A state salt agency packs table salt at several works and buys by open tender. Crews stack cartons and bags by hand, and back injuries keep the night shift short. The agency needs a palletizing robot arm with a gripper that takes either product without a change of tool.

Pallets stand all round the arm, with their decks 150 mm above the floor. Bags arrive on a track with open slots, 26 mm wide and 80 mm deep, every 76 mm along it and running out at both sides. The halls are hosed down and the air carries salt dust. Work runs 20 hours a day. In a power cut neither arm nor load may drop. The control cabinet is bought separately.

The maker plans 600 robots a year for this and similar buyers. It is an ordinary machine builder: it cuts, forms, welds, machines, paints and wires, and buys from foundries, forges, moulders, spring and gear makers, platers and the trade.

| Item | Target or limit |
|---|---|
| Load on the tool face, gripper included | 180 kg |
| Reach, column axis to tool axis | 3.15 m |
| Swing about the column | full turn, at least 110°/s |
| Turn of the tool | ±270° |
| Top of the stack, pallet included | 1.8 m |
| Cartons | 400 × 290 × 195 mm, 21 kg |
| Bags | 700 × 420 × 100 mm, 25 kg |
| Footprint at floor level | 1.2 × 1.2 m |
| Mass, complete | 2,500 kg |
| Protection | IP67 |
| Tool face | ISO 9409-1-125-6-M10 |
| Supply | 400 V three-phase, air at 6 bar |
| Price without cabinet | €75,000 |

## Design

### What 180 kg at 3.15 m asks

The load weighs 1.77 kN and pulls 5.6 kN m about the column. I gear the column for 130°/s. At full reach the load then pulls outwards at 2.27² × 3.15 = 16 m/s², or 2.9 kN. The gripper should weigh about 60 kg, which leaves 120 kg for goods under later grippers.

### Keeping weight off the arm's tip

Stacking needs three movements and a turn about the vertical, so four powered axes are enough.

| Choice | Alternative at the brief's limits | Taken |
|---|---|---|
| Elbow drive | Motor and reducer at the elbow: 93 kg × 9.81 × 1.28 m adds 1.2 kN m at the shoulder | Crank at the shoulder, with a drive rod |
| Level tool | Powered pitch joint: 180 × 9.81 × 0.26 m = 460 N m to hold, plus a motor at the tip | Two tie rods and an elbow link |
| Balancing | Counterweight for 4.3 kN m on a 0.5 m lever: 880 kg, which breaks the mass limit | Spring balancer |
| Standing | Standing free: the two shoulder drives' peak, 22 kN m, on a 0.6 m half width asks 3.7 t in all, which breaks the mass limit | Eight floor anchors |
| Gripper | Cups alone leak on woven bags; claws alone need gaps between cartons | Both |

### Reaching over a full stack

The arms are 1,280 and 1,350 mm long, the shoulder stands 300 mm before the column and the tool 260 mm before the wrist. With 20° left between the arms, that makes 3,150 mm.

The top carton of a 1.8 m stack puts the wrist at 1.8 + 0.667 + 0.247 = 2.71 m. On the floor, the wrist could rise to only 0.81 + 1.28 + 1.35 sin 20° = 2.56 m. A 1,150 mm pedestal solves this. The bottom layer can still be laid out to 2.9 m with cartons, and to 2.7 m with bags.

### Torque, axis by axis

| Axis | Asked | Given, rated / peak |
|---|---|---|
| Column | 8.8 kN m to reach 110°/s in 1 s with 4,600 kg m² (estimate), of which the load has 1,790 | 4.0 / 9.4 kN m |
| Lower arm | about 3.1 kN m of weight, balancer counted (estimate) | 4.4 / 11 kN m |
| Crank | load 180 × 9.81 × 1.35 = 2.4 kN m; about 3.5 with the arm (estimate) | 4.4 / 11 kN m |
| Tool | 385 N m to turn a 0.7 m square load up to 300°/s in 0.2 s | 0.4 / 1.2 kN m |

One 5.5 kW motor, 30 N m continuous and 70 N m peak, serves three axes, and one 192.4:1 reducer size serves two. Buying 1,800 equal motors a year helps the price. At 11 kN m each of the 18 M16 screws through an arm reducer carries 5.6 kN. The column reducer's own bearings carry the robot's tilt; their supplier must confirm the rating.

The balancer hangs from the elbow shaft, and its rod is pinned 320 mm above the shoulder. At 85° lean it is 332 mm longer than upright. Its three nested springs pull 19.5 × (370 + 332) = 13.7 kN on a 316 mm lever: 4.3 kN m. It helps in either lean, and brings the weight within rated torque for 20 hours a day.

The controller keeps the arms within 70° of square. The 500 mm crank therefore never works on less than 171 mm, and the weight loads the drive rod with about 3.5 / 0.171 = 20 kN.

### Rods that keep the tool level

The worst case is the upper arm raised 20° at full swing speed, with the load's centre 0.5 m below the flange. The upper rod's lever is then 154 mm and it is pushed with about 10 kN. A 32 × 4 mm tube, 1,350 mm between pins, buckles at 40 kN.

### A full turn with a stop

A fixed stop pin 50 mm wide and a 40 mm lug would take 14° out of the turn. So the pin tilts 10° either way, and stops the turret just past ±180°. A hollow reducer lets the harness rise through a 108 mm tube; below it a loose flat loop shares the twist with the upright stretch. From there cables and the air hose run inside both arms, and a swivel passes air and signals to the gripper.

### Cartons and bags in one gripper

Twelve 60 mm cups hold 2.0 kN at 0.6 bar of vacuum. A carton at full swing asks 206 N of weight and 340 N sideways, or 890 N with a friction of 0.5. The cups sit on a plate that a cylinder lifts 230 mm. Lowered, a held carton's top is 36 mm below the open tines. Raised, the relaxed cups leave 131 mm above the shut tines for a bag.

The 14 mm tines stand 152 mm apart, in every second slot of the track, with 6 mm free on either side, and swing 52 mm down into its 80 mm. Half a bag and half the plate's press, at a tine's tip, ask 68 N m of a claw; its cylinder gives 113. At full swing the bag also pushes outwards with 25 × 16 = 400 N. On one claw, 0.25 m below its pivot, that adds up to 100 N m, more than is left. The cups' share is to be worked out, then a larger cylinder or a slower swing with bags chosen.

### Making 600 a year

| Pieces | Material and process | What it asks |
|---|---|---|
| Base, turret, arms, crank, drive rod, link, wrist housing, gearbox covers | ductile iron, sand cast | 2° draft, 4 mm on machined faces, cored hollows; the shoulder's paired seats ground in one holding |
| Tie eyes | cast steel, sand cast | can be welded to the tubes |
| Pedestal, tie tubes | S235, S355; tubes sawn, plates cut, then welded | vent holes; pads milled after welding |
| The arm's shafts and pivot pins | 42CrMo4, turned | ground seats |
| Motor covers, hatch, panels | steel and aluminium plate, laser-cut | flat shapes |
| Gripper frame | 6061 plate, laser-cut; 6063 slotted profile, sawn | bolted, adjustable |
| Tines | S355 rod, bent | one bend |
| Springs | spring steel, wound | ground ends |

The price decides for castings: at this volume patterns repay, while welded arms would need more fitting and machining. Bearings, seals, cylinders and valves are catalogue parts; the reducers get flanges to our drawing.

### Assembly and service

Base, waist reducer and turret are joined first and set on the anchored pedestal. Crank and lower arm go in between the turret's cheeks, then reducers, covers and motors from outside. Upper arm, wrist, rods, balancer and gripper follow, then the harness. The shoulder motors come off sideways, the other two upwards. Two screws in the balancer's vent holes take 7 kN off its pins, with the lower arm upright.

### Check against the brief

| Target | Verdict |
|---|---|
| 180 kg | met on weight; heating over 20 hours to be tested, and the lives of reducers, bearings and springs at that pace to be worked out |
| Reach 3.15 m | met, 3,150 mm |
| Full turn, 110°/s | met, ±180° and geared for 130°/s; the reducer's supplier must confirm that speed, 21.7 rpm; cycle time to be tested |
| Tool ±270° | met, ±300° |
| Stack 1.8 m | met, out to 3.0 m at the top layer |
| Cartons | met, on the sums above |
| Bags | size met: 131 mm of height, 480 mm between claw bars. The opening tines swing 52 mm below the bag, so it is let go that far above its layer, and 152 mm above it beside a bag already laid; this drop is to be tested. Hold at full swing not shown yet |
| Footprint | met, 940 × 1,040 mm |
| Mass | met, about 2,075 kg (estimate) |
| IP67 | drives and measurement board have O-rings, seals and gaskets; the base's cable room is open at the bottom plate, so its sockets are potted; swivel, valve box and sensors must still be specified to IP67; to be tested |
| Hosing, salt dust | not met yet: the castings are painted, but tool flange and claw shafts are only blackened and the suction head is bare aluminium; they need finishes that stand salt |
| Tool face, supply | met: six M10 on a 125 mm circle; motors for 400 V, cylinders for 6 bar |
| Power cut | arm met: brakes hold 50 × 192.4 = 9.6 kN m, and weight asks at most 3.1 + 4.3 = 7.4, at the shoulder without its balancer. Load not met yet: without current the claws stay as they are and the ejector goes on sucking, but if the air fails too, as when the compressor stops, the cups hold only while the carton is tight. An air receiver behind a non-return valve must feed ejector, claws and lift, which would else sink 230 mm with the carton, until the load is taken down; its size is to be worked out and tested |
| Price | not costed, which must be done before release; served by castings, shared drives and flat plates |

Weak spots, still open:
- Without the balancer, weight asks more than rated torque at the shoulder, though less than peak. Full speed and full torque don't come together; sensors in the windings guard the motors. How the controller notices a broken spring and stops is to be worked out.
- The stop pin bends in a crash. Full load at full speed and reach brings nearly 12 kJ, and the brake may be what failed. A pin 30 mm thick would take about 10 kJ, so this one is 40 mm thick and takes 10 × 40 / 30 = 13 kJ alone, about a tenth above what the estimated inertia asks. Its pivot then bears 160 kN, or 255 MPa in shear. The turret's lug and the base see up to about 215 MPa (estimate), and the usual ductile irons yield at 250 or more. A crash at full load and speed is to be tested.
- The buffers end a slow overrun, not a falling arm. Hang the arm in a crane before releasing its brake. A button held down would let an unslung arm fall, so the cabinet is specified with a timer behind its key switch. It feeds the release buttons only in short pulses, and the arm sinks in small steps; their length is to be worked out and tested. Still missing from the model below are the air receiver under "Power cut", the finishes against salt, the IP67 ratings of swivel, valve box and sensors, the chip's protection and the hose's tie at the end of this list. All hold up its release, and so do the pulses' length, the crash test, the bags' hold and the costing.
- The base may have a small shrinkage void where its cable tunnel meets the foot. First castings are to be cut open; a void there asks for a feeder or a thinner section.
- One chip pin on the measurement board may see 5.7 V on a 3.3 V chip; it needs a clamp or divider, to be measured before release.
- One gripper hose passes 0.2 mm from a plate's edge, and cut edges rely on deburring by hand. The hose must be tied clear of that edge, for if it chafes through, the load may fall. Its run and the tie's place are to be worked out.

design.py (build123d, millimetres) builds the pieces and their assembly, and ends with product, the parts list, where each made piece names the folder of its shop programs. Its other words: bodies: what moves as one, the first standing still; joins: how the copies of a body hold; joints: a tree, each at 0 in the pose drawn; loops: pins that close a linkage; couples: gears, screws, belts and cables; followers: pushed along until they touch; springs: their two ends; order: each copy with the way it comes from, and how far; show: about six seconds of the product at work; stands: false if it is held, hung or bolted down; mounted: what a wall, door or bench holds; pushed: stays until it is moved on; bends: pressed aside as the other moves; yearly: how many are made in a year; spec: the ratings, loads, sizes and flows of such a product; drives: what moves each axis; tools: tool points with their payload; unit: two parts of one bought reducer or screw; harnesses: wires and cables with their ends, holds and runs, cut to length. Part 1 of 5:

FILE: design.py
"""Four-axis palletizing robot, 180 kg at 3.15 m, on a pedestal, with a cup and claw gripper."""

import math
from bisect import bisect
from collections import namedtuple
from functools import cache
from itertools import accumulate

from build123d import *


def polar(radius, angle):
    return (radius * math.cos(math.radians(angle)), radius * math.sin(math.radians(angle)))


def ring(circle, count, start=0.0, centre=(0, 0)):
    return [(centre[0] + x, centre[1] + y) for x, y in (polar(circle / 2, start + 360 * k / count) for k in range(count))]


def grid(xs, ys, centre=(0, 0)):
    return [(centre[0] + x, centre[1] + y) for x in xs for y in ys]


def thirds(circle, count, step):
    """Three groups of bolts, in the pillars between a reducer's crankshafts."""
    return [polar(circle / 2, pillar + step * (k - (count - 1) / 2)) for pillar in (60, 180, 300) for k in range(count)]


def both(size):
    return (-size, size)


# ---------------------------------------------------------------- sizes
# Arm pieces lie with x along the link and z along their pivots; +z is the near side, which carries the tie rods.

# Axes
PEDESTAL_HEIGHT = 1150
SHOULDER_OUT, SHOULDER_HEIGHT = 300, 814.5
LOWER_ARM, UPPER_ARM, CRANK = 1280, 1350, 500
TOOL_OUT, TOOL_DOWN = 260, 247
REAR_TIE, FRONT_TIE = polar(460, 158.5), polar(450, 40)
LEAN, DROOP, TOOL_TURN = 13, 23, -26  # axis 2 from upright, axis 3 from level, axis 4
WAIST_RANGE, LEAN_RANGE, DROOP_RANGE, TOOL_RANGE = (-180, 180), (-42, 85), (-20, 120), (-300, 300)
FOLD = 70  # axes 2 and 3 stay within this of each other

# Shop
STOCK, DRAFT, LEAD_IN, SLIP = 4, 2, 1, 0.05
RING_PRESS, PRESS, TURNED_PRESS = 0.04, 0.05, 0.09  # bearing rings and the stop's pivot, ground pins, turned bushes
WIDE_RING_PRESS, JOURNAL_PLAY = 0.06, 0.02  # the crank's 280 mm journal; ground shafts under cones that slide to their preload
PILOT_PLAY, END_FLOAT = 0.02, 1  # ground pilots, H6/h5; the room beside a bearing ring that floats
BLEND, WIDE_BLEND = 3, 10  # where bosses meet a casting
PITCH = {3: 0.5, 4: 0.7, 5: 0.8, 6: 1, 8: 1.25, 10: 1.5, 12: 1.75, 16: 2, 20: 2.5, 24: 3}
CLEAR = {3: 3.4, 4: 4.5, 5: 5.5, 6: 6.6, 8: 9, 10: 11, 12: 13.5, 16: 17.5, 20: 22, 24: 26}
CAP_HEAD = {3: (5.5, 2.5), 4: (7, 3), 5: (8.5, 4), 6: (10, 5), 8: (13, 6), 10: (16, 8), 12: (18, 10), 16: (24, 14), 20: (30, 17)}  # ISO 4762
BUTTON_HEAD = {5: (9.5, 3), 6: (10.5, 4), 10: (17.5, 6)}  # ISO 7380
LOCK_NUT = {30: (45, 9, 1.5), 45: (65, 11, 1.5), 50: (70, 13, 1.5), 60: (80, 13, 2)}  # KMK, with a locking insert: outside, width, pitch
CORD, CORD_GROOVE = 3.5, (5, 2.7)  # O-rings, ISO 3601, squeezed 23%
BASE_RING, TUBE_RING, TURRET_RING, COVER_RING, OUTPUT_RINGS = 240, 115, 526, 390, (175, 250)
GASKET, GASKET_GAP = 2, 1.6
DOWEL, LARGE_DOWEL = (12, 24), (20, 40)
DOWEL_FLOAT = 0.5  # each way along a dowel's slot

# Pedestal
PEDESTAL, BOX, BOX_WALL, BOX_CORNER = (800, 900), 120, 6, 12
TOP_PLATE, FOOT_PLATE, MID_RAIL = (850, 920, 35), (260, 260, 20), 555
FOOT_PAD, FOOT_PAD_DEPTH, FOOT_PADS = (260, 300), 3, grid(both(310), both(330))  # milled flat after welding
FRAME_TOP = PEDESTAL_HEIGHT + FOOT_PAD_DEPTH - TOP_PLATE[2]
LEGS = grid(both((PEDESTAL[0] - BOX) / 2), both((PEDESTAL[1] - BOX) / 2))
LEG_LENGTH = FRAME_TOP - FOOT_PLATE[2]
ANCHORS = [(98, -98), (-98, 98)]

# Bought drives
# The reducers have the gearing, mass and rating of their catalogue sizes; their maker supplies the flanges to this drawing
Reducer = namedtuple("Reducer", "carrier length spigot bore case case_span flange flange_span case_screws size output_screws output_size dowel")
WAIST_GEAR = Reducer(400, 158, (200, 6), 138, 520, (18, 143), 580, (33, 63), ring(552, 24, 7.5), 12, thirds(300, 6, 13), 16, (150, 0))
ARM_GEAR = Reducer(275, 140, (160, 6), 58, 328, (15, 138), 374, (92, 117), ring(352, 24, 7.5), 12, thirds(220, 6, 14.5), 16, (110, 0))
TOOL_GEAR = Reducer(130, 70, (50, 4), 34, 160, (7, 62), 194, (22, 40), ring(178, 12, 15), 8, ring(106, 12, 15), 10, polar(40, 30))
Motor = namedtuple("Motor", "flange body length plate pilot shaft shaft_length screws size rotor key lid_screws centre")
MAIN_MOTOR = Motor(180, 166, 271, 18, 114.3, 32, 58, ring(200, 4, 45), 12, 96, (10, 8, 40), ring(160, 4, 45), 10)
TOOL_MOTOR = Motor(112, 104, 174, 12, 95, 19, 40, ring(130, 4, 45), 8, 54, (6, 6, 28), ring(96, 4, 45), 6)
REDUCERS, MOTORS = {"waist": WAIST_GEAR, "arm": ARM_GEAR, "tool": TOOL_GEAR}, {"arm": MAIN_MOTOR, "tool": TOOL_MOTOR}
REDUCER_PLAY = {"waist": SLIP, "arm": PILOT_PLAY, "tool": SLIP}
MOTOR_BEARINGS, MOTOR_LID = {"arm": (40, 80, 18), "tool": (25, 52, 15)}, 4
MOTOR_RINGS, LID_RINGS, CASE_RINGS, CASE_GROOVES = {"arm": 125, "tool": 100}, {"arm": 125, "tool": 75}, {"arm": 322, "tool": 154}, {"arm": 78, "tool": 51}
WAIST_RATIO, ARM_RATIO, TOOL_RATIO = 37.34, 192.4, 81
MODULE, PINION_TEETH, CENTRE_TEETH, BACKLASH = 4, 24, 106, 0.1

# Base and turret, in heights above the mounting face
BASE_WIDTH, BASE_CORNER, BASE_RELIEF, BASE_FOOT, BASE_DECK, BASE_TOP = 850, 300, 6, 72, 222, 262
DOWEL_LINE, DIAMOND, DIAMOND_LAND = 45, 14, 2  # a round dowel and a diamond pin locate the base
BASE_BOLTS, BASE_DOWELS = ring(864, 4, 38) + ring(864, 4, 52), ring(880, 2, DOWEL_LINE)
BASE_SUMP, TUBE_GROOVE, WAIST_DRAIN = 252, 238, (0, 80)
BASE_FACET, BASE_FACET_AT, BASE_SLOPE = (110, 56), (332, 122), 39  # a flat for the rating plate
TUNNEL_END, TUNNEL_WIDTH, TUNNEL_HEIGHT = -660, 300, 200
BOTTOM_PLATE, BOTTOM_TONGUE, BOTTOM_SEAT = (828, 3), 278, 10  # it lies in a rebate above the feet and carries the harness's loop
BOTTOM_SCREWS = grid(both(40), both(403)) + grid((403,), both(40)) + grid((-625, -430), both(130))
PANEL, PANEL_HEIGHT = (280, 180, 6), 98
PANEL_SCREWS = grid(both(130), (-60, 0, 60))
STOP_OUT, STOP_PIVOT, STOP_SEAT, STOP_BAR, STOP_TILT = 356, 45, 160, (40, 50, 370), 10
STOP_CORNER, STOP_COLLAR, STOP_BOSS, STOP_FLOOR = 3, (64, 120, 10), 82, 14
STOP_HINGE, STOP_HINGE_SPAN, STOP_LUG = 20, (316, 422), 326
STOP_NOTCH, STOP_NOTCH_AT = (330, 62), 112  # with this notch in the table turned over it and its pivot drawn, the pin lifts out
SKIRT, SKIRT_FOOT, TABLE, TABLE_SPAN, GEAR_ROOM, HUB_TOP, MOTOR_SEAT = 312, 325, 390, (400, 445), 457, 497, 495
SKIRT_BLOCK = -60  # a cast block under the table, in place of one flat
MOTOR_BEARING = 135  # the waist motor stands at the far rear
WAIST_MOTOR = polar(MODULE * (PINION_TEETH + CENTRE_TEETH) / 2, MOTOR_BEARING)

# Shoulder, about its axis
CHEEK_RADIUS, CHEEK_IN, CHEEK_OUT, OUTPUT_FACE = 255, 205, 300, 170
NEAR_CHEEK = [(0, 0, CHEEK_RADIUS), (*REAR_TIE, 56), (-530, -250, -280), (-228, -378, 24), (90, -372, 30)]
FAR_CHEEK = [(0, 0, CHEEK_RADIUS), (-325, -70, -65), (-342, -180, 36), (-348, -372, 30), (90, -372, 30)]
# Each cover is centred on its reducer's own case, and the motor in the cover: the input gear runs 0.02 off the axis, 0.05 at the limits
COVER, COVER_RIM, COVER_HEIGHT, FLANGE_ROOM = 436, 24, 62, 384
COVER_SCREWS, OIL_PLUGS, PLUG_LEVEL = ring(414, 16, 11.25), ring(286, 2, 125), 46
CABLE_PORT, SYNC_ANGLE, CHEEK_PAD = (-25, -275), 18, (-205, -215)
LIFT_PAD, LIFT_PAD_AT = 394, (-210, -392)  # for the fork-lift set
LIFT_HOLES = grid(both(100), (0,), LIFT_PAD_AT)
BOARD_ROOM, BOARD_ROOM_AT, BOARD_ROOM_DEPTH = (166, 136), (-268, -248), 80
HATCH, HATCH_CORNER, HATCH_SCREWS = (204, 174, 3), 14, grid(both(93), (-70, 0, 70)) + grid((0,), both(78))
# The controller stops each axis short of its buffers, and the brakes hold the arms. The buffers end a slow overrun, 0.27 kJ each, and are changed after a crash
BUFFER = (50, 28)
BUFFERS = [(455, -140, 594), (455, 140, 594), (-170, -55, 547), (-170, 55, 547)]  # two meet pads on the lower arm's ears, and two the crank at -21 degrees
LEAN_STOP, LEAN_PAD = 89, (BUFFERS[0][0] - SHOULDER_OUT, BUFFERS[0][2] + BUFFER[1] - SHOULDER_HEIGHT)
DROOP_STOP, SPUR = 121, (80, -205, 58)  # at any lean, a spur on the crank's hub, beside the drive rod's path, meets one here, 7 degrees before the upper arm would reach the tool motor
BACK_STOP, HEEL, HEEL_TIP, HEEL_AT = -45, 236, 262, 140  # two more meet the heels of the lower arm's ears at this lean
FOLD_STOP, FOLD_PAD, STRETCH_PAD = 73, (400, 56, 63), (802, 60, -56)  # two on the crank and one on the lower arm end the fold either way
# Zero marks: a gauge pin passes the holes on both sides of an axis only at its zero
SYNC_HOLE, WAIST_SYNC, LEAN_SYNC = 12, (-360, 0), (268, -42)
CALIBRATION_PIN = (300, 30, 112)  # on the lower arm's back
BALANCER_PIVOT, BALANCER_BOSS, BALANCER_PLANE = (0, 320), -248, -280

# Links: rows of x, y from and to, half width (or z from and to), fullness
LOWER_ROWS = [(-60, -168, 165, 158, 7), (40, -190, 150, 160, 7), (130, -196, 112, 160, 7), (230, -184, 58, 158, 7), (340, -168, 30, 152, 7), (520, -150, 26, 138, 7),
              (700, -134, 36, 130, 7), (880, -116, 50, 135, 7), (1060, -98, 64, 152, 7), (1200, -86, 80, 160, 7), (1365, -85, 85, 160, 7)]
LOWER_ROOM = [(150, -170, 70, 88, 5), (250, -168, 36, 96, 5), (350, -156, 18, 136, 7), (520, -139, 15, 127, 7), (700, -123, 25, 119, 7), (880, -105, 39, 124, 7),
              (980, -95, 46, 126, 7), (1070, -82, 50, 92, 5), (1150, -74, 50, 84, 5)]
LOWER_RIB = [(x, front - proud, front + 9, 8, 2.5) for (x, front, *_), proud in zip(LOWER_ROWS[3:9], (-2, 4, 5, 5, 4, -2))]  # along the middle of its front
UPPER_ROWS = [(-520, -42, 46, 70, 5), (-430, -40, 86, 71, 5), (-330, -10, 132, 74, 5), (-200, 4, 205, 84, 4), (-90, -30, 255, 93, 4), (0, -48, 275, 95, 4), (90, -16, 284, 94, 4),
              (170, 46, 284, 90, 4), (250, 76, 278, 87, 3.5), (340, 82, 267, 84, 3.5), (510, 70, 244, 81, 3.5), (780, 40, 202, 75, 3.5), (1040, 4, 154, 69, 3.5),
              (1240, -28, 106, 65, 3.5), (1320, -40, 72, 63, 4), (1372, -36, 42, 61, 4)]
UPPER_ROOM = [(-345, 64, 108, 48, 4), (-300, 42, 132, 58, 4), (-250, 22, 162, 66, 4), (-180, 22, 203, 75, 4), (-90, 70, 244, 83, 4), (0, 96, 265, 84, 4), (90, 80, 274, 83, 4), (170, 66, 274, 80, 4), (250, 87, 268, 77, 3.5),
              (340, 92, 257, 74, 3.5), (510, 80, 234, 71, 3.5), (780, 50, 192, 65, 3.5), (1040, 14, 144, 59, 3.5), (1280, -22, 80, 54, 3.5)]
UPPER_SLOTS = [((50, 208), (160, 205)), ((430, 176), (615, 152))]
UPPER_WINDOW, UPPER_WINDOW_AT, SENSOR_COVER, SENSOR_SEAT, TAIL_SLOPE = (160, 100), (-175, 217), (60, 60, 4), (-363, 112), 25  # in the top of the tail
TIP_WINDOW, TIP_WINDOW_WIDTH = (1196, 1284), 52  # through the top and the underside, behind the wrist's hub
CRANK_ROWS = [(-520, -44, 42, -70, 70, 5), (-430, -62, 42, -70, 72, 5), (-330, -80, 22, -62, 74, 5), (-230, -90, 24, -30, 80, 5), (-130, -100, 56, 14, 88, 5), (-30, -92, 86, 22, 90, 5)]
ROD_ROWS = [(10, -36, 36, 24, 3), (130, -24, 54, 26, 3), (320, -18, 64, 27, 3), (960, -18, 64, 27, 3), (1150, -24, 54, 26, 3), (1270, -36, 36, 24, 3)]
WRIST_ROWS = [(-15, -42, 42, 126, 5), (50, -66, 48, 131, 5), (120, -104, 46, 133, 5), (180, -135, 20, 133, 5), (245, -150, -36, 128, 5), (368, -150, -52, 120, 5)]
LINK_OUTLINE = [(0, 25, 52), (*FRONT_TIE, 42), (110, 556, -300), (-170, 152, 100), (*REAR_TIE, 44)]
LINK_PLAN = [(-500, 250), (-190, 250), (95, 206), (420, 206), (420, 266), (95, 266), (-190, 312), (-500, 312)]
LINK_PARTING, CRANK_PARTING, LINK_HUB = 256, 45, (183, 340)
MAST = [(298, -100, 36), (*FRONT_TIE, 40), (180, 25, 36), (185, -80, 30)]
MAST_PANEL = [(292, -78, 14), (326, 205, 12), (198, 20, 14), (198, -70, 14)]
ELBOW_HUB, ELBOW_EAR, WRIST_HUB, WRIST_EAR, FORK, FORK_GAP, ROD_EYE = 100, 165, 68, 138, 75, 38, 30  # half widths
LOWER_TIE_BOSS, MAST_BOSS, LINK_BOSS, TIE_GAP = 340, 148, 202, 27
TIE_SEAT, BALANCER_SEAT, ROD_SEAT = 35, 50, 55  # of the pressed pins
PIN_DEPTH, TIE_SCREW_SEAT, BALANCER_SCREW_SEAT = 32, 50, 53  # a screw through each overhung pin draws its collar onto the casting
THRUST, THRUST_PLAY, TIE_THRUST, ROD_THRUST = 1.5, 0.2, (38, 76), (55, 104)  # rings that keep the rods from rolling on their spherical bearings
TIE_TUBE, TIE_EYE, TIE_NECK, TIE_SOCKET = (32, 4), (88, 46), 105, 20
TOOL_FLANGE, TOOL_SCREWS = (160, 30), ring(125, 6)  # ISO 9409-1-125-6-M10
TOOL_SEAT, TOOL_MOTOR_SEAT, GREASE_PLUGS = -177, -115, ring(130, 2)

# Bearings and seals: bore, outside, width
ELBOW_BEARING, PIVOT_BEARING, ROD_BEARING, TIE_BEARING = (60, 95, 23), (50, 80, 20), (45, 85, 28), (30, 62, 25)
CRANK_BEARING, GEAR_BEARING = (280, 350, 33), (140, 175, 18)
GEAR_BEARINGS = (BASE_TOP + WAIST_GEAR.length - GEAR_BEARING[2], GEAR_ROOM)  # pressed on the centre gear; the lower one stands in the carrier, the upper one floats in the turret
CRANK_BEARING_AT, CRANK_BEARING_SEAT = ELBOW_EAR - END_FLOAT - CRANK_BEARING[2], CRANK_BEARING[1] + SLIP  # the reducers locate crank and arm, so its outer ring floats in a G6 seat
SHIM, SPACER_PILOT = 1, 3  # behind the near cone, picked in steps of 0.05 to preload the elbow's and wrist's bearings
ELBOW_SHIM, WRIST_SHIM = (60.2, 66), (50.2, 56)  # shims and spacers' noses stay inside the cages of 32012 X and 32010 X, which leave 67 and 57
BEARING_RING, BEARING_RING_SCREWS = (334, 396, 4), ring(375, 8, 22.5)
CIRCLIP = {62: (65, 2), 85: (88.5, 3)}  # DIN 472: groove, thickness

# Fittings
WAIST_PLUGS, TURRET_POSTS, PLUG_SEAT = [(40, -160), (-90, -150)], [(150, 28), (150, 172)], 477
BOARD, BOARD_AT, BOARD_SPACER = (150, 84, 1.6), (0, 21), 8
BOARD_SCREWS = grid(both(69), both(36), BOARD_AT)
BATTERY_AT, BOARD_PORTS = (38, -40), grid((-62, -24), (-44,))
BATTERY_SCREWS = grid(both(34), (0,), BATTERY_AT)
ARM_PAD, ARM_PAD_HOLES = 160, grid((315, 455), (-100, -30))
LOWER_POSTS = [(330, -60, -151), (980, -10, -143)]
UPPER_PADS = [(352, 202, 88), (352, 152, 88), (960, 66, 75), (960, 112, 75)]  # tapped pads for hose holders
FAR_PADS = [(1040, 55, 73), (1040, 101, 73)]
WRIST_POST, TUNNEL_POST = (150, -40, -130), (-330, 0, TUNNEL_HEIGHT - 24)
PORT_BUNDLE, ARM_BUNDLE, WAIST_BUNDLE, CLAMP_POST, CLAMP_BAR, CLAMP_FOOT, CLAMP_STUD = 19, 21, 31, 40, 70, 16, 10
POWER_SOCKET, ROUND_SOCKETS, EARTH_SCREW = (0, 34), grid((-56, 0, 56), (-35,)), (100, 34)
POWER_SCREWS = grid(both(65), both(16), POWER_SOCKET)
# The power socket's contacts in the order of their numbers: diameter, height, places. The earths are bonded to its frame, and make first
POWER_CONTACTS = [(4, 22, grid((-46, -35, -24), (-10, 0, 10))),  # 1 to 9, 40 A: phases of motors 1 to 3
                  (4, 26, grid((-13, -2), both(6))),  # 10 to 13, 40 A: earths of motors 1 to 3 and of the frame
                  (2.5, 26, [(9, 0)]),  # 14, 16 A: earth of motor 4
                  (2.5, 22, grid((20, 28, 36, 44), (-8, 0, 8)))]  # 15 to 26, 16 A: phases of motor 4, brakes and their release
KEYPAD_AT, GUARD = (-100, 5), (30, 106, 6)
BUTTONS, BUTTON_SCREWS = grid((0,), (-30, -10, 10, 30), KEYPAD_AT), grid((0,), both(46), KEYPAD_AT)

# Balancer, in lengths from the elbow
BALANCER_TUBE, BALANCER_SPAN, BALANCER_ROD, BALANCER_EYE = (212, 6), (66, 722), 75, (110, 50)
LUG_LENGTH, LUG_FOOT, EYE_LENGTH, EYE_FOOT, ROD_LENGTH, PISTON, SPRING_SEAT, BALANCER_END = 56, 140, 95, 72, 740, 16, 696, 730
OUTER_SPRING, MIDDLE_SPRING, INNER_SPRING = (194, 16, 11.5), (157, 12.5, 14), (126, 10, 17)  # outside, wire, coils; 19.5 N/mm in all
SPRING_PRELOAD = 370  # with the lower arm upright: 7.2 kN
# Of silicon-chromium wire, end-ground, shot-peened and preset, they go from 460 to 720 MPa at a lean of 63 degrees, and to 870 at 85, where 53 are left between the coils (EN 13906-1)
SPRING_STEP, ROD_SOCKET, WIPER = 6, 30, (BALANCER_ROD, 85, 7)
SPRING_PILOTS = [outside - 2 * wire - 1 for outside, wire, _ in (OUTER_SPRING, MIDDLE_SPRING, INNER_SPRING)]
BALANCER_LENGTH = math.dist(polar(LOWER_ARM, 90 - LEAN), BALANCER_PIVOT)
ROD_TOP = BALANCER_LENGTH - EYE_LENGTH - ROD_LENGTH
PISTON_AT = ROD_TOP - ROD_SOCKET
SPRING_ENDS = [(PISTON_AT + k * SPRING_STEP, SPRING_SEAT - k * SPRING_STEP) for k in range(3)]
SPRING_LENGTHS = [foot - head for head, foot in SPRING_ENDS]
SPRINGS_FREE = [round(length + BALANCER_LENGTH - (LOWER_ARM - BALANCER_PIVOT[1]) + SPRING_PRELOAD) for length in SPRING_LENGTHS]
BUSH_TOP = SPRING_ENDS[2][1] - 5
CAP_SCREWS, CAP_SCREW_LEVEL = range(0, 360, 45), SPRING_SEAT + 12
JACK_HOLES = ring(160, 2, 40)  # for the vents and for grease; two screws here take the springs' 7 kN off the pins, for a change with the lower arm upright

# Gripper, below the flange: x along the claw bars
SWIVEL, SWIVEL_INLETS, SWIVEL_OUTLETS = 70, grid(both(16), (130,)), grid(both(14), (-55,))
ADAPTER, TOOL_DOWEL, PILLAR, PILLARS = (220, 16), polar(62.5, 30), (30, 76), grid(both(78), both(50))
PLATE, DECK, SHELF, SHELF_AT = 10, (196, 276), (90, 276), 223
BEAM, LONG_BEAM, CROSS_BEAM, LONG_BEAM_AT, CROSS_BEAM_AT = 40, 540, 640, 118, 245
BEAM_BORE, BEAM_CAP, CLAMP_WASHER = 6.8, 4, (8.4, 23, 4)  # the washers, DIN 6340, bridge a slot
BEAM_TOP = -SWIVEL - ADAPTER[1] - PILLAR[1] - PLATE
DECK_SCREWS = grid(both(70), both(LONG_BEAM_AT))
TORQUE_PIN = TOOL_GEAR.case_screws[0]
BLOCK_HEIGHT, BLOCK_FOOT, BLOCK_SCREWS, BLOCK_SET_SCREW = 33.3, 16, both(47.5), (14, 0)  # pillow block UCP204
CLAW_PIVOT, CLAW_OPEN, CLAW_SHAFT = (255, BEAM_TOP - 2 * BEAM - BLOCK_HEIGHT), 40, (20, 530)
CLAW_ARM, CLAW_ARM_AT, CLAW_LEVER, CLAW_PLATE, CLAW_HUB, CROSS_PIN = 175, 200, 160, 15, 44, 8
CLAW_BAR, CLAW_BAR_LENGTH, TINES = (30, 2, 3), 690, [152 * k for k in range(-2, 3)]
TINE, TINE_TOP, TINE_KNEE, TINE_REACH, TINE_BEND = 14, 160, 310, 160, 28  # open, the tips stand 36 above the held carton's top
CYLINDER_AT, CYLINDER_LEVEL = 138, CLAW_PIVOT[1] + polar(CLAW_LEVER, CLAW_OPEN / 2)[0]
CYLINDER_LENGTH = LONG_BEAM_AT + CLAW_PIVOT[0] - polar(CLAW_LEVER, CLAW_OPEN / 2)[1]
CLEVIS, LEVER_TONGUE = 12, 11.8  # rod clevis ISO 8140 for M12x1.25: slot and pin; the lever's tip is milled to fit
LEVER_AT = CYLINDER_AT + (CLAW_PLATE - LEVER_TONGUE) / 2
BRACKET, BRACKET_SCREWS = (78, 40, 50), both(31)
VALVE_BOX, VALVE_BOX_AT, VALVE_SCREWS = (90, 100, 180), -40, grid(both(32), both(36))
LIFT_BODY, LIFT_GAP, LIFT_STROKE, LIFT_PLATE, COUPLING_SINK = 54, 7, 230, (44, 88, 10), 2  # compact cylinder ISO 21287 and its floating coupling
LIFT_TOP, LIFT_LENGTH = -SWIVEL - ADAPTER[1], 45 + LIFT_STROKE
LIFT_SCREWS, LIFT_WINDOW = grid(both(19), both(19)), (98, 94, 6)  # it hangs from the adapter plate, through deck and bridge
# Two rods guide the head. A carton swung at full speed and reach tilts it with 190 N m: 1 kN and 1.4 MPa on a bush, 60 MPa in a rod
LIFT_GUIDES, GUIDE_ROD, GUIDE_SOCKET, LIFT_BUSH = grid((0,), both(185)), (25, 405), 4, (28, 30)
GUIDE_PLAY, GUIDE_CHROME = 0.03, 0.02  # pressed in, an ISO 3547 bush closes to 25; with its chrome the rod is 25 f7
GUIDE_GROUND = GUIDE_ROD[0] - GUIDE_PLAY - 2 * GUIDE_CHROME
BRIDGE, BRIDGE_SCREWS = (132, 450, 15), grid(both(50), both(LONG_BEAM_AT))
SLEEVE, SLEEVE_FLANGE, SLEEVE_SCREWS = (40, 141), (70, 8), ring(55, 4, 45)
HEAD, HEAD_CORNER, HEAD_EAR, HEAD_SCREWS = (340, 220, 20), 12, 60, grid(both(14), both(36))
HEAD_PORTS, BLOW_OFF = grid((120,), both(45)), (132, 0)
HEAD_TOP = LIFT_TOP - LIFT_LENGTH - LIFT_GAP - LIFT_STROKE - LIFT_PLATE[2]
# The cups are drawn sucked in, and are 20 longer when free. Raised, they leave room for a bag of 150 on the shut tines; the lift comes down on any thinner one
CHAMBER, CUP_PLATE, CUP_HEIGHT = (292, 172), 8, 30
CUPS, CUP_SCREWS = grid((-135, -45, 45, 135), (-75, 0, 75)), grid((-156, -52, 52, 156), both(97)) + grid(both(158), (0,))
CYLINDER_PORTS, LIFT_PORTS = [(0, 38), (0, 227)], grid((15,), (10 - LIFT_LENGTH, -12))
VALVE_PORTS, VALVE_INLETS, PORT = grid((-30, -10, 10, 30), (60, 110)) + [(0, 85)], grid(both(14), (40,)), 13
SENSOR_PORTS, CLAW_SENSOR, LIFT_SENSOR = grid((-26,), (-16, 0, 16)), (0, 44, 100), (46, -12, -170)  # M8 sockets
CARTON, CUP_SQUEEZE = (400, 290, 195), 0.3


# ---------------------------------------------------------------- sketches and bodies that several pieces use

def section(x, y0, y1, z0, z1, n, mid, slope):
    """The outline across X at x, of fullness n; both halves lean in from the parting at mid."""
    y, half, edges = (y0 + y1) / 2, (y1 - y0) / 2, []
    for high in (z1 - mid, z0 - mid):
        lean = min(slope * abs(high), 0.6 * half)
        turns = [k * math.pi / 400 for k in range(401)]
        rise = [abs(math.sin(t)) ** (2 / n) if 0 < k < 400 else 0 for k, t in enumerate(turns)]
        fine = [(x, y + (half - lean * r) * math.copysign(abs(math.cos(t)) ** (2 / n), math.cos(t)), mid + high * r) for t, r in zip(turns, rise)]
        run = [0, *accumulate(math.dist(a, b) for a, b in zip(fine, fine[1:]))]
        spots = [(bisect(run, s := run[-1] * k / 12) - 1, s) for k in range(1, 12)]
        points = [fine[0], *([a + (b - a) * (s - run[i]) / (run[i + 1] - run[i]) for a, b in zip(fine[i], fine[i + 1])] for i, s in spots), fine[-1]]
        ways = [Vector(0, -lean, way * high).normalized() * (run[-1] / 12) for way in (1, -1)]
        edges.append(Edge.make_spline([Vector(*p) for p in points], ways, parameters=list(range(13)), scale=False))
    return Wire(edges)


def even(rows):
    """Rows at even steps, on curves through the given ones."""
    steps = [math.hypot(b[0] - a[0], max(abs(v - u) for u, v in zip(a[1:5], b[1:5]))) for a, b in zip(rows, rows[1:])]
    rates = [[(v - u) / h for u, v in zip(a, b)] for a, b, h in zip(rows, rows[1:], steps)]
    slopes = [rates[0], *([2 * p * q / (p + q) if p * q > 0 else 0 for p, q in zip(a, b)] for a, b in zip(rates, rates[1:])), rates[-1]]
    out, count = [], min(max(round(sum(steps) / 20), 20), 40)
    for i in range(count):
        s, k = i * sum(steps) / (count - 1), 0
        while k < len(steps) - 1 and s > steps[k]:
            s, k = s - steps[k], k + 1
        t, h = s / steps[k], steps[k]
        out.append([(1 + 2 * t) * (1 - t) ** 2 * a + t * (1 - t) ** 2 * h * p + t * t * (3 - 2 * t) * b + t * t * (t - 1) * h * q for a, b, p, q in zip(rows[k], rows[k + 1], slopes[k], slopes[k + 1])])
    return out


def body(rows, mid=0, nose=None):
    """A cast body lofted along X through rows; nose (depth, "y" or "z") rounds its last end about that axis."""
    rows = [row if len(row) == 6 else (*row[:3], -row[3], *row[3:]) for row in rows]
    if nose:
        x, y0, y1, z0, z1, n = rows.pop()
        y = (y0 + y1) / 2
        for f in (1, 0.99, 0.97, 0.93, 0.87, 0.8, 0.7, 0.6, 0.5, 0.4, 0.3, 0.2, 0.12):
            fy, fz = (1, f) if nose[1] == "y" else (f, 1 - (1 - f) ** 4 * 1.3)
            rows.append((x - nose[0] * (1 - math.sqrt(1 - f * f)), y + (y0 - y) * fy, y + (y1 - y) * fy, z0 * fz, z1 * fz, n))
    return Solid.make_loft([section(*r, mid, math.tan(math.radians(DRAFT))) for r in even(rows)])


def outline(circles):
    """A sketch wrapped anticlockwise round circles (x, y, radius); a negative radius is a hollow."""
    ways = [math.degrees(math.atan2(b[1] - a[1], b[0] - a[0]) - math.acos((a[2] - b[2]) / math.dist(a[:2], b[:2]))) for a, b in zip(circles, circles[1:] + circles[:1])]
    on = lambda c, angle: Vector(c[:2]) + Vector(polar(c[2], angle))
    with BuildSketch() as sketch:
        with BuildLine():
            for k, c in enumerate(circles):
                sweep = (ways[k] - ways[k - 1]) % 360 - 360 * (c[2] < 0)
                ThreePointArc(on(c, ways[k - 1]), on(c, ways[k - 1] + sweep / 2), on(c, ways[k]))
                Line(on(c, ways[k]), on(circles[(k + 1) % len(circles)], ways[k]))
        make_face()
    return sketch.sketch


def corners(x0, x1, y0, y1, r):
    return [(x0 + r, y0 + r, r), (x1 - r, y0 + r, r), (x1 - r, y1 - r, r), (x0 + r, y1 - r, r)]


def slab(circles, z0, z1, mid=0, edge=0, at=Plane.XY):
    """An outline drawn from the parting at mid to z0 and z1, with draft and rounded edges."""
    with BuildPart() as part:
        for z in {z0, z1} - {mid}:
            face = (Plane.XY.offset(mid) * outline(circles)).face()
            extrude(face if z > mid else face.mirror(Plane.XY.offset(mid)), amount=abs(z - mid), taper=DRAFT)
        if edge:
            fillet([e for z in {z0, z1} - {mid} for e in part.edges().filter_by_position(Axis.Z, z - 0.5, z + 0.5)], edge)
    return at * part.part


def flank(x, y, z, mid, side, turn=0):
    """The plane at height z on a slab's drafted side, which lies at y at the parting and looks toward side."""
    slope = math.copysign(math.tan(math.radians(DRAFT)), z - mid)
    return Plane(Rot(0, 0, turn) * Plane((x, y - side * (z - mid) * slope, z), (1, 0, 0), (0, side, slope)).location)


def half_section(points):
    """The sketch of a round piece: points (radius, z), or (radius, z, blend) for a rounded corner."""
    with BuildSketch(Plane.XZ) as sketch:
        with BuildLine():
            Polyline([p[:2] for p in points], close=True)
        make_face()
        for p in points:
            if any(p[2:]):
                fillet(sketch.vertices().sort_by_distance((*p[:2], 0))[0], p[2])
    return sketch.sketch


def spun(points, at=Location()):
    with BuildPart() as part:
        revolve(half_section(points), Axis.Z)
    return at * part.part


def boss(d, z0, z1, centre=(0, 0), mid=0, edge=6, at=Plane.XY):
    """A cast boss or round core, d across at the parting."""
    radius = lambda z: d / 2 - abs(z - mid) * math.tan(math.radians(DRAFT))
    waist = [(d / 2, mid)] if z0 + edge < mid < z1 - edge else []
    return spun([(0, z0), (radius(z0), z0, edge), *waist, (radius(z1), z1, edge), (0, z1)], at.location * Pos(*centre))


def steps(start, *lands, edge=LEAD_IN, inside=False):
    """The line of a turned face from lands (diameter, up to z), with a chamfer on each edge that stands out."""
    line, way = [], -1 if inside else 1
    for k, (d, end) in enumerate(lands):
        rise = [way * (d - lands[n][0]) / 2 if 0 <= n < len(lands) else 9 for n in (k - 1, k + 1)]
        first, last = (min(edge, max(r, 0)) for r in rise)
        line += [(d / 2 - way * first, start), (d / 2, start + first), (d / 2, end - last), (d / 2 - way * last, end)]
        start = end
    return [p for k, p in enumerate(line) if not k or math.dist(p, line[k - 1]) > 1e-6]


Turned = namedtuple("Turned", "outer inner threads grooves", defaults=((), (), ()))  # threads: diameter, pitch, z at the open end, z at the far end; grooves: diameter, z from and to


def turned_section(shape):
    return half_section([*shape.outer, *(shape.inner[::-1] or [(0, shape.outer[-1][1]), (0, shape.outer[0][1])])])


# ---------------------------------------------------------------- machined features
# Each piece lists its features once; the model is cut by the list, and the programs are written from it.

Feature = namedtuple("Feature", "kind d depth planes other")
HOLES = ("drill", "ream", "tap")


def top(level, plane=Plane.XY):
    return (plane.offset(level), 1)


def under(level, plane=Plane.XY):
    return (plane.offset(level), -1)


def sides(half):
    return (top(half), under(-half))


def feature(kind, d, depth, face, points, other=0):
    plane, way = face
    return Feature(kind, d, depth, [Plane(plane.from_local_coords(p), plane.x_dir, plane.z_dir * way) for p in points or [(0, 0)]], other)


def facing(d, face, *points, cored=0, high=STOCK + 1):
    """A flat face, d across, or (length, width); all that stands on it goes."""
    return feature("face", d, high, face, points, cored)


def spot_face(d, face, *points, high=STOCK):
    return feature("spot", d, high, face, points)


def seat(d, depth, face, *points, cored=0):
    """An H7 bore with a lead-in."""
    return feature("seat", d, depth, face, points, cored)


def recess(d, depth, face, *points, cored=0):
    return feature("recess", d, depth, face, points, cored)


def spigot(d, depth, face, *points, outside):
    return feature("spigot", d, depth, face, points, outside)


def ring_groove(d, width, face, *points):
    return feature("groove", d, width, face, points)


def cord_groove(bore, face, *points):
    """For an O-ring of that bore, which lies against the outer wall."""
    return feature("channel", bore + 2 * CORD - CORD_GROOVE[0], CORD_GROOVE[1], face, points, CORD_GROOVE[0])


def pocket(size, depth, face, *points, corner):
    return feature("pocket", size, depth, face, points, corner)


def drilled(d, depth, face, *points):
    return feature("drill", d, depth, face, points)


def reamed(d, depth, face, *points):
    return feature("ream", d, depth, face, points)


def tapped(d, depth, face, *points, pitch=None):
    return feature("tap", d, depth, face, points, pitch or PITCH[d])


def pin_seat(d, screw, depth, face, at):
    """For an overhung pin, with the thread for its screw in the floor."""
    plane, way = face
    return [seat(d, PIN_DEPTH, face, at), tapped(screw, depth, (plane.offset(-way * PIN_DEPTH), way), at)]


def pilot(f):
    """Diameter and full depth of the drill that opens a hole."""
    return {"drill": (f.d, f.depth), "ream": (f.d - 0.3, f.depth), "tap": (round(f.d - f.other + 0.01, 1), f.depth + 3 * f.other)}[f.kind]


def cutter(f):
    """The room that one feature takes, below z = 0, or above it for a flat face."""
    if isinstance(f.d, tuple):
        with BuildPart() as part:
            with BuildSketch():
                if f.kind == "face":
                    Rectangle(*f.d)
                elif 2 * f.other < min(f.d):
                    RectangleRounded(*f.d, f.other)
                else:
                    SlotOverall(*f.d)
            extrude(amount=f.depth if f.kind == "face" else -f.depth)
        return part.part
    r, z = f.d / 2, -f.depth
    if f.kind in HOLES:
        d, depth = pilot(f)
        step = {"drill": [], "ream": [(r, z)], "tap": [(r, z), (d / 2, z)]}[f.kind]
        return spun([(0, 3), (r, 3), *step, (d / 2, -depth), (0, -depth - 0.3 * d)])
    return spun({"face": [(0, 0), (r, 0), (r, -z), (0, -z)],
                 "seat": [(0, 0), (r + LEAD_IN, 0), (r, -LEAD_IN), (r, z), (0, z)],
                 "spigot": [(r - LEAD_IN, 0), (f.other / 2, 0), (f.other / 2, z), (r, z), (r, -LEAD_IN)],
                 "channel": [(r - f.other / 2, 0), (r + f.other / 2, 0), (r + f.other / 2, z), (r - f.other / 2, z)]}.get(f.kind.replace("spot", "face"), [(0, 0), (r, 0), (r, z), (0, z)]))


def machine(features):
    """Cuts the features from the piece being built."""
    for holes in (False, True):
        if tools := [plane * tool for f in features if (f.kind in HOLES) == holes for tool in [cutter(f)] for plane in f.planes]:
            add(tools, mode=Mode.SUBTRACT)


# ---------------------------------------------------------------- castings
# The main seats of turret, gearbox covers, crank and arms are finished on the grinder, in one holding for each axis, for want of a boring mill

SHOULDER = Plane((SHOULDER_OUT, 0, SHOULDER_HEIGHT), (1, 0, 0), (0, -1, 0))  # in the turret
REAR = Plane((TUNNEL_END, 0, PANEL_HEIGHT), (0, -1, 0), (-1, 0, 0))  # in the base
TOOL_AXIS = Plane((TOOL_OUT, 0, 0), (1, 0, 0), (0, 1, 0))  # in the wrist housing
ELBOW, WRIST, TAIL = (LOWER_ARM, 0), (UPPER_ARM, 0), (-CRANK, 0)
SENSOR_PLANE = Plane((*SENSOR_SEAT, 0), (*polar(1, TAIL_SLOPE), 0), (*polar(1, TAIL_SLOPE + 90), 0))  # in the upper arm
HEEL_PLANES = [Plane((SHOULDER_OUT + BUFFER[1], y, SHOULDER_HEIGHT - HEEL), (0, 1, 0), (-1, 0, 0)) for y in both(HEEL_AT)]  # in the turret
FOLD_PLANES = [flank(*FOLD_PAD[:2], z, mid, -1, 90 + FOLD_STOP) for z, mid in zip(both(FOLD_PAD[2]), (-30, CRANK_PARTING))]  # in the crank
SPUR_PLANE = Plane(SHOULDER.from_local_coords(SPUR), (0, 1, 0), (1, 0, 0)).offset(-BUFFER[1])  # in the turret
STRETCH_PLANE = flank(*STRETCH_PAD, 0, 1)  # in the lower arm
SYNC_PLANES = [Plane(SHOULDER.from_local_coords((*polar(CHEEK_RADIUS + 8, SYNC_ANGLE), z)), (0, 1, 0), (polar(1, SYNC_ANGLE)[0], 0, polar(1, SYNC_ANGLE)[1])) for z in both(255)]


def base_facet():
    (length, width), (out, high) = BASE_FACET, BASE_FACET_AT
    with BuildPart() as room:
        add(slab(corners(*both(length / 2), out - width / 2, out + width / 2, 10), high - 40, high + 40, high + 40))
        split(bisect_by=Plane((0, out, high), z_dir=(0, *polar(1, 90 - BASE_SLOPE))))
    return room.part


@cache
def base_skin():
    half = BASE_WIDTH / 2
    with BuildPart() as skin:
        add(slab(corners(-half, half, -half, half, BASE_CORNER), -STOCK, BASE_RELIEF, BASE_RELIEF))
        add([slab(corners(*both(x), *both(y), 20), -2 * STOCK, 2 * BASE_RELIEF, -2 * STOCK) for x, y in ((190, 500), (500, 190))], mode=Mode.SUBTRACT)  # leaves four feet
        add(slab(corners(-half, half, -half, half, BASE_CORNER), BASE_RELIEF, BASE_FOOT + 3, BASE_RELIEF, 10))
        revolve(half_section([(0, 60), (404, 60), (402, 82, 5), (372, 96, 60), (218, 222, 50), (215, BASE_TOP + STOCK), (0, BASE_TOP + STOCK)]), Axis.Z)
        with BuildSketch(Plane.YZ) as tunnel:  # to the connector plate
            with Locations((0, BASE_RELIEF)):
                Trapezoid(TUNNEL_WIDTH + 8, TUNNEL_HEIGHT - BASE_RELIEF, 90 - DRAFT, align=(Align.CENTER, Align.MIN))
            fillet(tunnel.vertices().group_by(Axis.Y)[-1], 12)
        extrude(amount=TUNNEL_END - 20)
        fillet(skin.edges(Select.NEW), BLEND)
        split(bisect_by=Plane((TUNNEL_END - 6, 0, 0), z_dir=(1, 0, -math.tan(math.radians(0.6 * DRAFT)))))
        add(slab(corners(STOP_OUT - 56, STOP_OUT + 40, *both(STOP_BOSS), 20), 50, STOP_SEAT + STOCK, 50, 6))
        fillet(skin.edges(Select.NEW), WIDE_BLEND)
        add([Rot(0, 0, turn) * base_facet() for turn in (0, 180)], mode=Mode.SUBTRACT)
    return skin.part


@cache
def base_core():
    """The room for the harness, open below and at the rear"""
    with BuildPart() as core:
        revolve(half_section([(0, -60), (372, -60), (376, BASE_RELIEF), (372, 70, 30), (192, BASE_DECK - 3, 20), (52, BASE_DECK - 3), (48, 320), (0, 320)]), Axis.Z)
        add(slab(corners(*both(386), *both(386), 342), -60, 56, BASE_RELIEF, 14))
        add(slab(corners(TUNNEL_END - 70, -150, -120, 120, 30), -60, TUNNEL_HEIGHT - 24, BASE_RELIEF, 14))
        with Locations((TUNNEL_END + 2, 0, BASE_RELIEF + 8)):  # the sill under the connector plate
            Box(34, TUNNEL_WIDTH, 16, mode=Mode.SUBTRACT)
        add(slab(corners(*both(8), *both(BASE_WIDTH / 2 + 20), 5), -20, BASE_RELIEF + 10, BASE_RELIEF, 3))  # a notch marks the middle of each side
        add(slab(corners(*(STOP_OUT + x for x in both(60)), -56, 56, 16), STOP_FLOOR, STOP_SEAT, STOP_SEAT, 8), mode=Mode.SUBTRACT)
        with BuildSketch(Plane.YZ.offset(STOP_OUT)) as pocket_sides:  # the tilted stop pin lies flat on either side
            half = lambda z: STOP_BAR[1] / 2 / math.cos(math.radians(STOP_TILT)) + (z - STOP_PIVOT) * math.tan(math.radians(STOP_TILT))
            side = [(half(z), level) for z, level in ((STOP_PIVOT + 24, 0), (STOP_PIVOT + 24,) * 2, (STOP_SEAT + 8,) * 2, (STOP_SEAT, STOP_SEAT + 60))]
            Polygon(*side, *((-y, z) for y, z in side[::-1]), align=None)
        extrude(amount=STOP_BAR[0] / 2 + 1.5, both=True)
    return core.part


BASE = [facing(964, under(0), cored=796), spot_face(28, under(BASE_DECK), *WAIST_GEAR.output_screws, WAIST_DRAIN),
        facing(440, top(BASE_TOP), cored=96, high=7), seat(WAIST_GEAR.spigot[0], BASE_TOP - BASE_SUMP, top(BASE_TOP), cored=96), seat(116, 35, top(BASE_SUMP), cored=96),
        ring_groove(116 + 2 * CORD_GROOVE[1], CORD_GROOVE[0], top(TUBE_GROOVE + CORD_GROOVE[0] / 2)), tapped(20, 33, under(BASE_DECK), WAIST_DRAIN, pitch=1.5),
        facing(50, top(BASE_FOOT), *BASE_BOLTS),
        facing((110, 2 * STOP_BOSS + 12), top(STOP_SEAT), (STOP_OUT - 4, 0)), reamed(LARGE_DOWEL[0], 22, under(0), *BASE_DOWELS), drilled(SYNC_HOLE, 12, top(TUNNEL_HEIGHT), WAIST_SYNC),
        facing((316, 212), top(0, REAR), high=7),
        drilled(CLEAR[24], BASE_FOOT + 1, top(BASE_FOOT), *BASE_BOLTS), drilled(CLEAR[16], 41, top(BASE_TOP), *WAIST_GEAR.output_screws),
        reamed(DOWEL[0], 12, top(BASE_TOP), WAIST_GEAR.dowel), reamed(STOP_HINGE, BASE_WIDTH / 2 - STOP_HINGE_SPAN[0], top(BASE_WIDTH / 2, Plane.YZ), (0, STOP_PIVOT)),
        tapped(6, 14, top(0, REAR), *PANEL_SCREWS), tapped(10, 12, under(TUNNEL_POST[2]), TUNNEL_POST[:2]),
        recess(BOTTOM_PLATE[0] + 2, BOTTOM_SEAT, under(0), cored=764), pocket((320, BOTTOM_TONGUE + 2), 5, under(BOTTOM_SEAT - 5), (TUNNEL_END + 145, 0), corner=12),
        tapped(5, 12, under(BOTTOM_SEAT), *BOTTOM_SCREWS)]


def make_base():
    with BuildPart() as base:
        add(base_skin())
        add(base_core(), mode=Mode.SUBTRACT)
        machine(BASE)
    return base.part

@cache
def turret_casting():
    face = CHEEK_OUT - STOCK
    with BuildPart() as turret:
        with BuildSketch(Plane.XY.offset(TABLE_SPAN[0])) as plan:
            Circle(TABLE)
            with Locations((165, 0)):
                RectangleRounded(520, 628, 40)
            fillet([v for v in plan.vertices() if abs(math.hypot(v.X, v.Y) - TABLE) < 0.01 and abs(v.Y) > 1], 60)
        extrude(amount=TABLE_SPAN[1] - TABLE_SPAN[0])
        fillet(turret.edges().filter_by(Plane.XY), 8)
        extrude(Rot(0, 0, STOP_NOTCH_AT) * outline(corners(STOP_NOTCH[0], TABLE + 20, *both(STOP_NOTCH[1] / 2), 8)), amount=HUB_TOP, dir=(0, 0, 1), mode=Mode.SUBTRACT)
        with BuildSketch(Plane.XY.offset(SKIRT_FOOT - STOCK)):  # a flat for a movable stop every 15 degrees
            RegularPolygon(SKIRT, 24, major_radius=False, rotation=7.5)
            with PolarLocations(SKIRT + 18, 24, 7.5):
                Circle(24, mode=Mode.SUBTRACT)
        extrude(amount=90)
        add(Rot(0, 0, SKIRT_BLOCK) * slab(corners(290, SKIRT + 17, -52, 52, 6), SKIRT_FOOT + 5, 410, 410, 3))
        revolve(half_section([(0, 430), (305, 430), (270, 478, 40), (112, 478, 8), (108, HUB_TOP + STOCK), (0, HUB_TOP + STOCK)]), Axis.Z)
        add(Pos(*WAIST_MOTOR) * slab(corners(*both(89), *both(89), 16), 430, MOTOR_SEAT + STOCK, 430))
        add(slab(corners(-382, -290, -20, 20, 8), STOP_LUG, 410, 410, 4))  # the lug that meets the stop pin
        add(slab(NEAR_CHEEK, CHEEK_IN, face, CHEEK_IN + 20, 14, SHOULDER))
        add(slab(FAR_CHEEK, -face, -CHEEK_IN, -CHEEK_IN - 20, 14, SHOULDER))
        extrude(SHOULDER * outline([(92, -378, 16), (170, -236, 14)]), amount=CHEEK_IN + 25, both=True)  # front wall
        add([boss(COVER + 14, *span, mid=span[span[0] < 0], edge=0, at=SHOULDER) for span in ((270, CHEEK_OUT + STOCK), (-CHEEK_OUT - STOCK, -270))])
        add(boss(78, 260, LOWER_TIE_BOSS + STOCK, REAR_TIE, 260, 0, SHOULDER))
        add(slab([(*BALANCER_PIVOT, 52), (-70, 205, 24), (70, 205, 24)], BALANCER_BOSS - STOCK, -190, -215, 8, SHOULDER))
        add(slab(corners(*(BOARD_ROOM_AT[0] + x for x in both(106)), *(BOARD_ROOM_AT[1] + y for y in both(91)), 16), -CHEEK_OUT - STOCK, -270, -270, 0, SHOULDER))
        add([boss(56, z - 45 if x > 0 else 440, z + STOCK, (x, y), z, 0) for x, y, z in BUFFERS])
        for z in both(HEEL_AT):  # ribs behind the front wall carry the heels' buffers
            extrude(SHOULDER.offset(z) * outline([(BUFFER[1] + 6, -376, 6), (92, -376, 6), (160, -236, 6), (BUFFER[1] + 6, 23 - HEEL, 6)]), amount=30, both=True)
        x, y, z = SPUR[0] - BUFFER[1], *SPUR[1:]  # and a post that of the crank's spur
        extrude(SHOULDER.offset(z) * outline([(x - 38, -376, 6), (92, -376, 6), (145, -272, 6), (x + 20, y - 40, -20), (x - 6, y + 25, 6), (x - 38, y + 25, 6)]), amount=28, both=True)
        add([boss(46, -25, 0, edge=3, at=plane) for plane in SYNC_PLANES])
        add([slab(corners(*(v + side for v, half in zip(LIFT_PAD_AT, (142, 21)) for side in both(half)), 6), *sorted((way * 300, way * (LIFT_PAD + STOCK))), way * 300, 0, SHOULDER) for way in (1, -1)])
        add(slab(corners(*(v + side for v in CHEEK_PAD for side in both(22)), 5), 280, CHEEK_OUT + 10, 280, 2, SHOULDER))
        # Cored rooms
        revolve(half_section([(0, 300), (254, 300), (253, 364), (276, 380), (276, 434), (248, GEAR_ROOM), (70, GEAR_ROOM), (70, 520), (0, 520)]), Axis.Z, mode=Mode.SUBTRACT)
        add(spun([(0, 419), (54, 419), (58, 423), (58, 472), (53, 477), (53, 520), (0, 520)], Pos(*WAIST_MOTOR)), mode=Mode.SUBTRACT)
        for way in (1, -1):
            add(spun([(r, way * z, *rest) for r, z, *rest in [(0, 185), (227, 185), (223, 222), (217, 228), (159, 228), (159, 266), (186, 266), (187, 310), (0, 310)]], SHOULDER.location), mode=Mode.SUBTRACT)
            add(boss(60, *sorted((way * 195, way * 310)), CABLE_PORT, way * 195, 2, SHOULDER), mode=Mode.SUBTRACT)
        front = [(70, -324, 22), (132, -226, 14), (0, 0, -240)]
        add(slab([*front, (-190, 195, 20), (-415, 165, 34), (-530, -250, -298), (-212, -318, 22)], 198, 274, 198, 10, SHOULDER), mode=Mode.SUBTRACT)
        add(slab([*front, (-145, -226, 20), (-145, -322, 22)], -274, -198, -198, 10, SHOULDER), mode=Mode.SUBTRACT)
        add(slab([(-262, -150, 16), (-212, -152, 14), (-240, -98, 12)], -274, -198, -198, 6, SHOULDER), mode=Mode.SUBTRACT)
        add(slab(corners(*(BOARD_ROOM_AT[0] + x for x in both(80)), *(BOARD_ROOM_AT[1] + y for y in both(65)), 16), -310, BOARD_ROOM_DEPTH - CHEEK_OUT - 3, -310, 0, SHOULDER), mode=Mode.SUBTRACT)
    return turret.part


def cheek_features(face):
    """The seats of a shoulder reducer, its cover and the cable port; face(z) is a level on that cheek."""
    shelf = OUTPUT_FACE + ARM_GEAR.flange_span[0]
    return [facing(COVER + 22, face(CHEEK_OUT), cored=368), facing(370, face(shelf), cored=314),
            recess(FLANGE_ROOM, CHEEK_OUT - shelf, face(CHEEK_OUT), cored=368), seat(ARM_GEAR.case, 36, face(shelf), cored=314),
            facing(84, face(CHEEK_OUT - 6), CABLE_PORT, cored=50, high=3),
            tapped(ARM_GEAR.size, 23, face(shelf), *ARM_GEAR.case_screws), tapped(10, 20, face(CHEEK_OUT), *COVER_SCREWS), tapped(5, 12, face(CHEEK_OUT - 6), *ring(70, 2, 0, CABLE_PORT))]


HATCH_PLANE = Plane(SHOULDER.from_local_coords((*BOARD_ROOM_AT, -CHEEK_OUT)), (-1, 0, 0), (0, 1, 0))
TURRET = [facing(2 * SKIRT + 14, under(SKIRT_FOOT), cored=500), seat(WAIST_GEAR.case, 27, under(SKIRT_FOOT), cored=500), seat(GEAR_BEARING[1], GEAR_BEARING[2] + END_FLOAT, under(GEAR_ROOM), cored=136),
          recess(162, 2, under(GEAR_ROOM + GEAR_BEARING[2] + END_FLOAT), cored=136), spot_face(30, top(PLUG_SEAT), *WAIST_PLUGS, *TURRET_POSTS),
          facing(224, top(HUB_TOP), cored=136), seat(150, 12, top(HUB_TOP), cored=136),
          facing((176, 176), top(MOTOR_SEAT), WAIST_MOTOR), seat(MAIN_MOTOR.pilot, 25, top(MOTOR_SEAT), WAIST_MOTOR, cored=102),
          *(facing(60, top(z), (x, y)) for x, y, z in BUFFERS),
          *cheek_features(lambda z: top(z, SHOULDER)), *cheek_features(lambda z: under(-z, SHOULDER)),
          facing(84, top(LOWER_TIE_BOSS, SHOULDER), REAR_TIE), *pin_seat(TIE_SEAT, 12, 22, top(LOWER_TIE_BOSS, SHOULDER), REAR_TIE),
          facing(120, under(BALANCER_BOSS, SHOULDER), BALANCER_PIVOT), *pin_seat(BALANCER_SEAT, 16, 30, under(BALANCER_BOSS, SHOULDER), BALANCER_PIVOT),
          facing((220, 190), top(0, HATCH_PLANE)), pocket(BOARD_ROOM, BOARD_ROOM_DEPTH, top(0, HATCH_PLANE), corner=HATCH_CORNER),
          tapped(WAIST_GEAR.size, 24, under(SKIRT_FOOT), *WAIST_GEAR.case_screws), tapped(MAIN_MOTOR.size, 20, top(MOTOR_SEAT), *ring(200, 4, 45, WAIST_MOTOR)),
          *(tapped(12, 18, top(SKIRT, Plane.YZ.rotated((0, 0, a))), (0, 368)) for a in range(-165, 180, 15) if a != SKIRT_BLOCK),
          drilled(SYNC_HOLE, TABLE_SPAN[1] - STOP_LUG + 1, top(TABLE_SPAN[1]), WAIST_SYNC), drilled(SYNC_HOLE, 63, under(BALANCER_BOSS - STOCK, SHOULDER), (-LEAN_SYNC[1], LEAN_SYNC[0])), *(tapped(10, 18, top(0, plane)) for plane in (*HEEL_PLANES, SPUR_PLANE)),
          *(tapped(10, 18, top(z), (x, y)) for x, y, z in BUFFERS), *(tapped(10, 16, top(0, plane)) for plane in SYNC_PLANES), tapped(10, 11, top(PLUG_SEAT), *TURRET_POSTS),
          tapped(20, 23, top(PLUG_SEAT), *WAIST_PLUGS, pitch=1.5), tapped(5, 12, top(0, HATCH_PLANE), *HATCH_SCREWS),
          tapped(3, 8, top(-BOARD_ROOM_DEPTH, HATCH_PLANE), *BOARD_SCREWS, *BATTERY_SCREWS), drilled(25, 16, top(-BOARD_ROOM_DEPTH, HATCH_PLANE), *BOARD_PORTS),
          *(f for face in (top(LIFT_PAD, SHOULDER), under(-LIFT_PAD, SHOULDER)) for f in (facing((300, 52), face, LIFT_PAD_AT), tapped(16, 28, face, *LIFT_HOLES))),
          tapped(12, 20, top(CHEEK_OUT + 10, SHOULDER), CHEEK_PAD)]


def make_turret():
    with BuildPart() as turret:
        add(turret_casting())
        machine(TURRET)
    return turret.part


@cache
def gearbox_cover_skin():
    with BuildPart() as skin:
        revolve(half_section([(0, -STOCK), (COVER / 2, -STOCK), (COVER / 2 - 1.5, 38, 5), (188, 40, 8), (178, 48, 10), (126, 48, 6), (124, COVER_HEIGHT + STOCK, 4), (0, COVER_HEIGHT + STOCK)]), Axis.Z)
    return skin.part
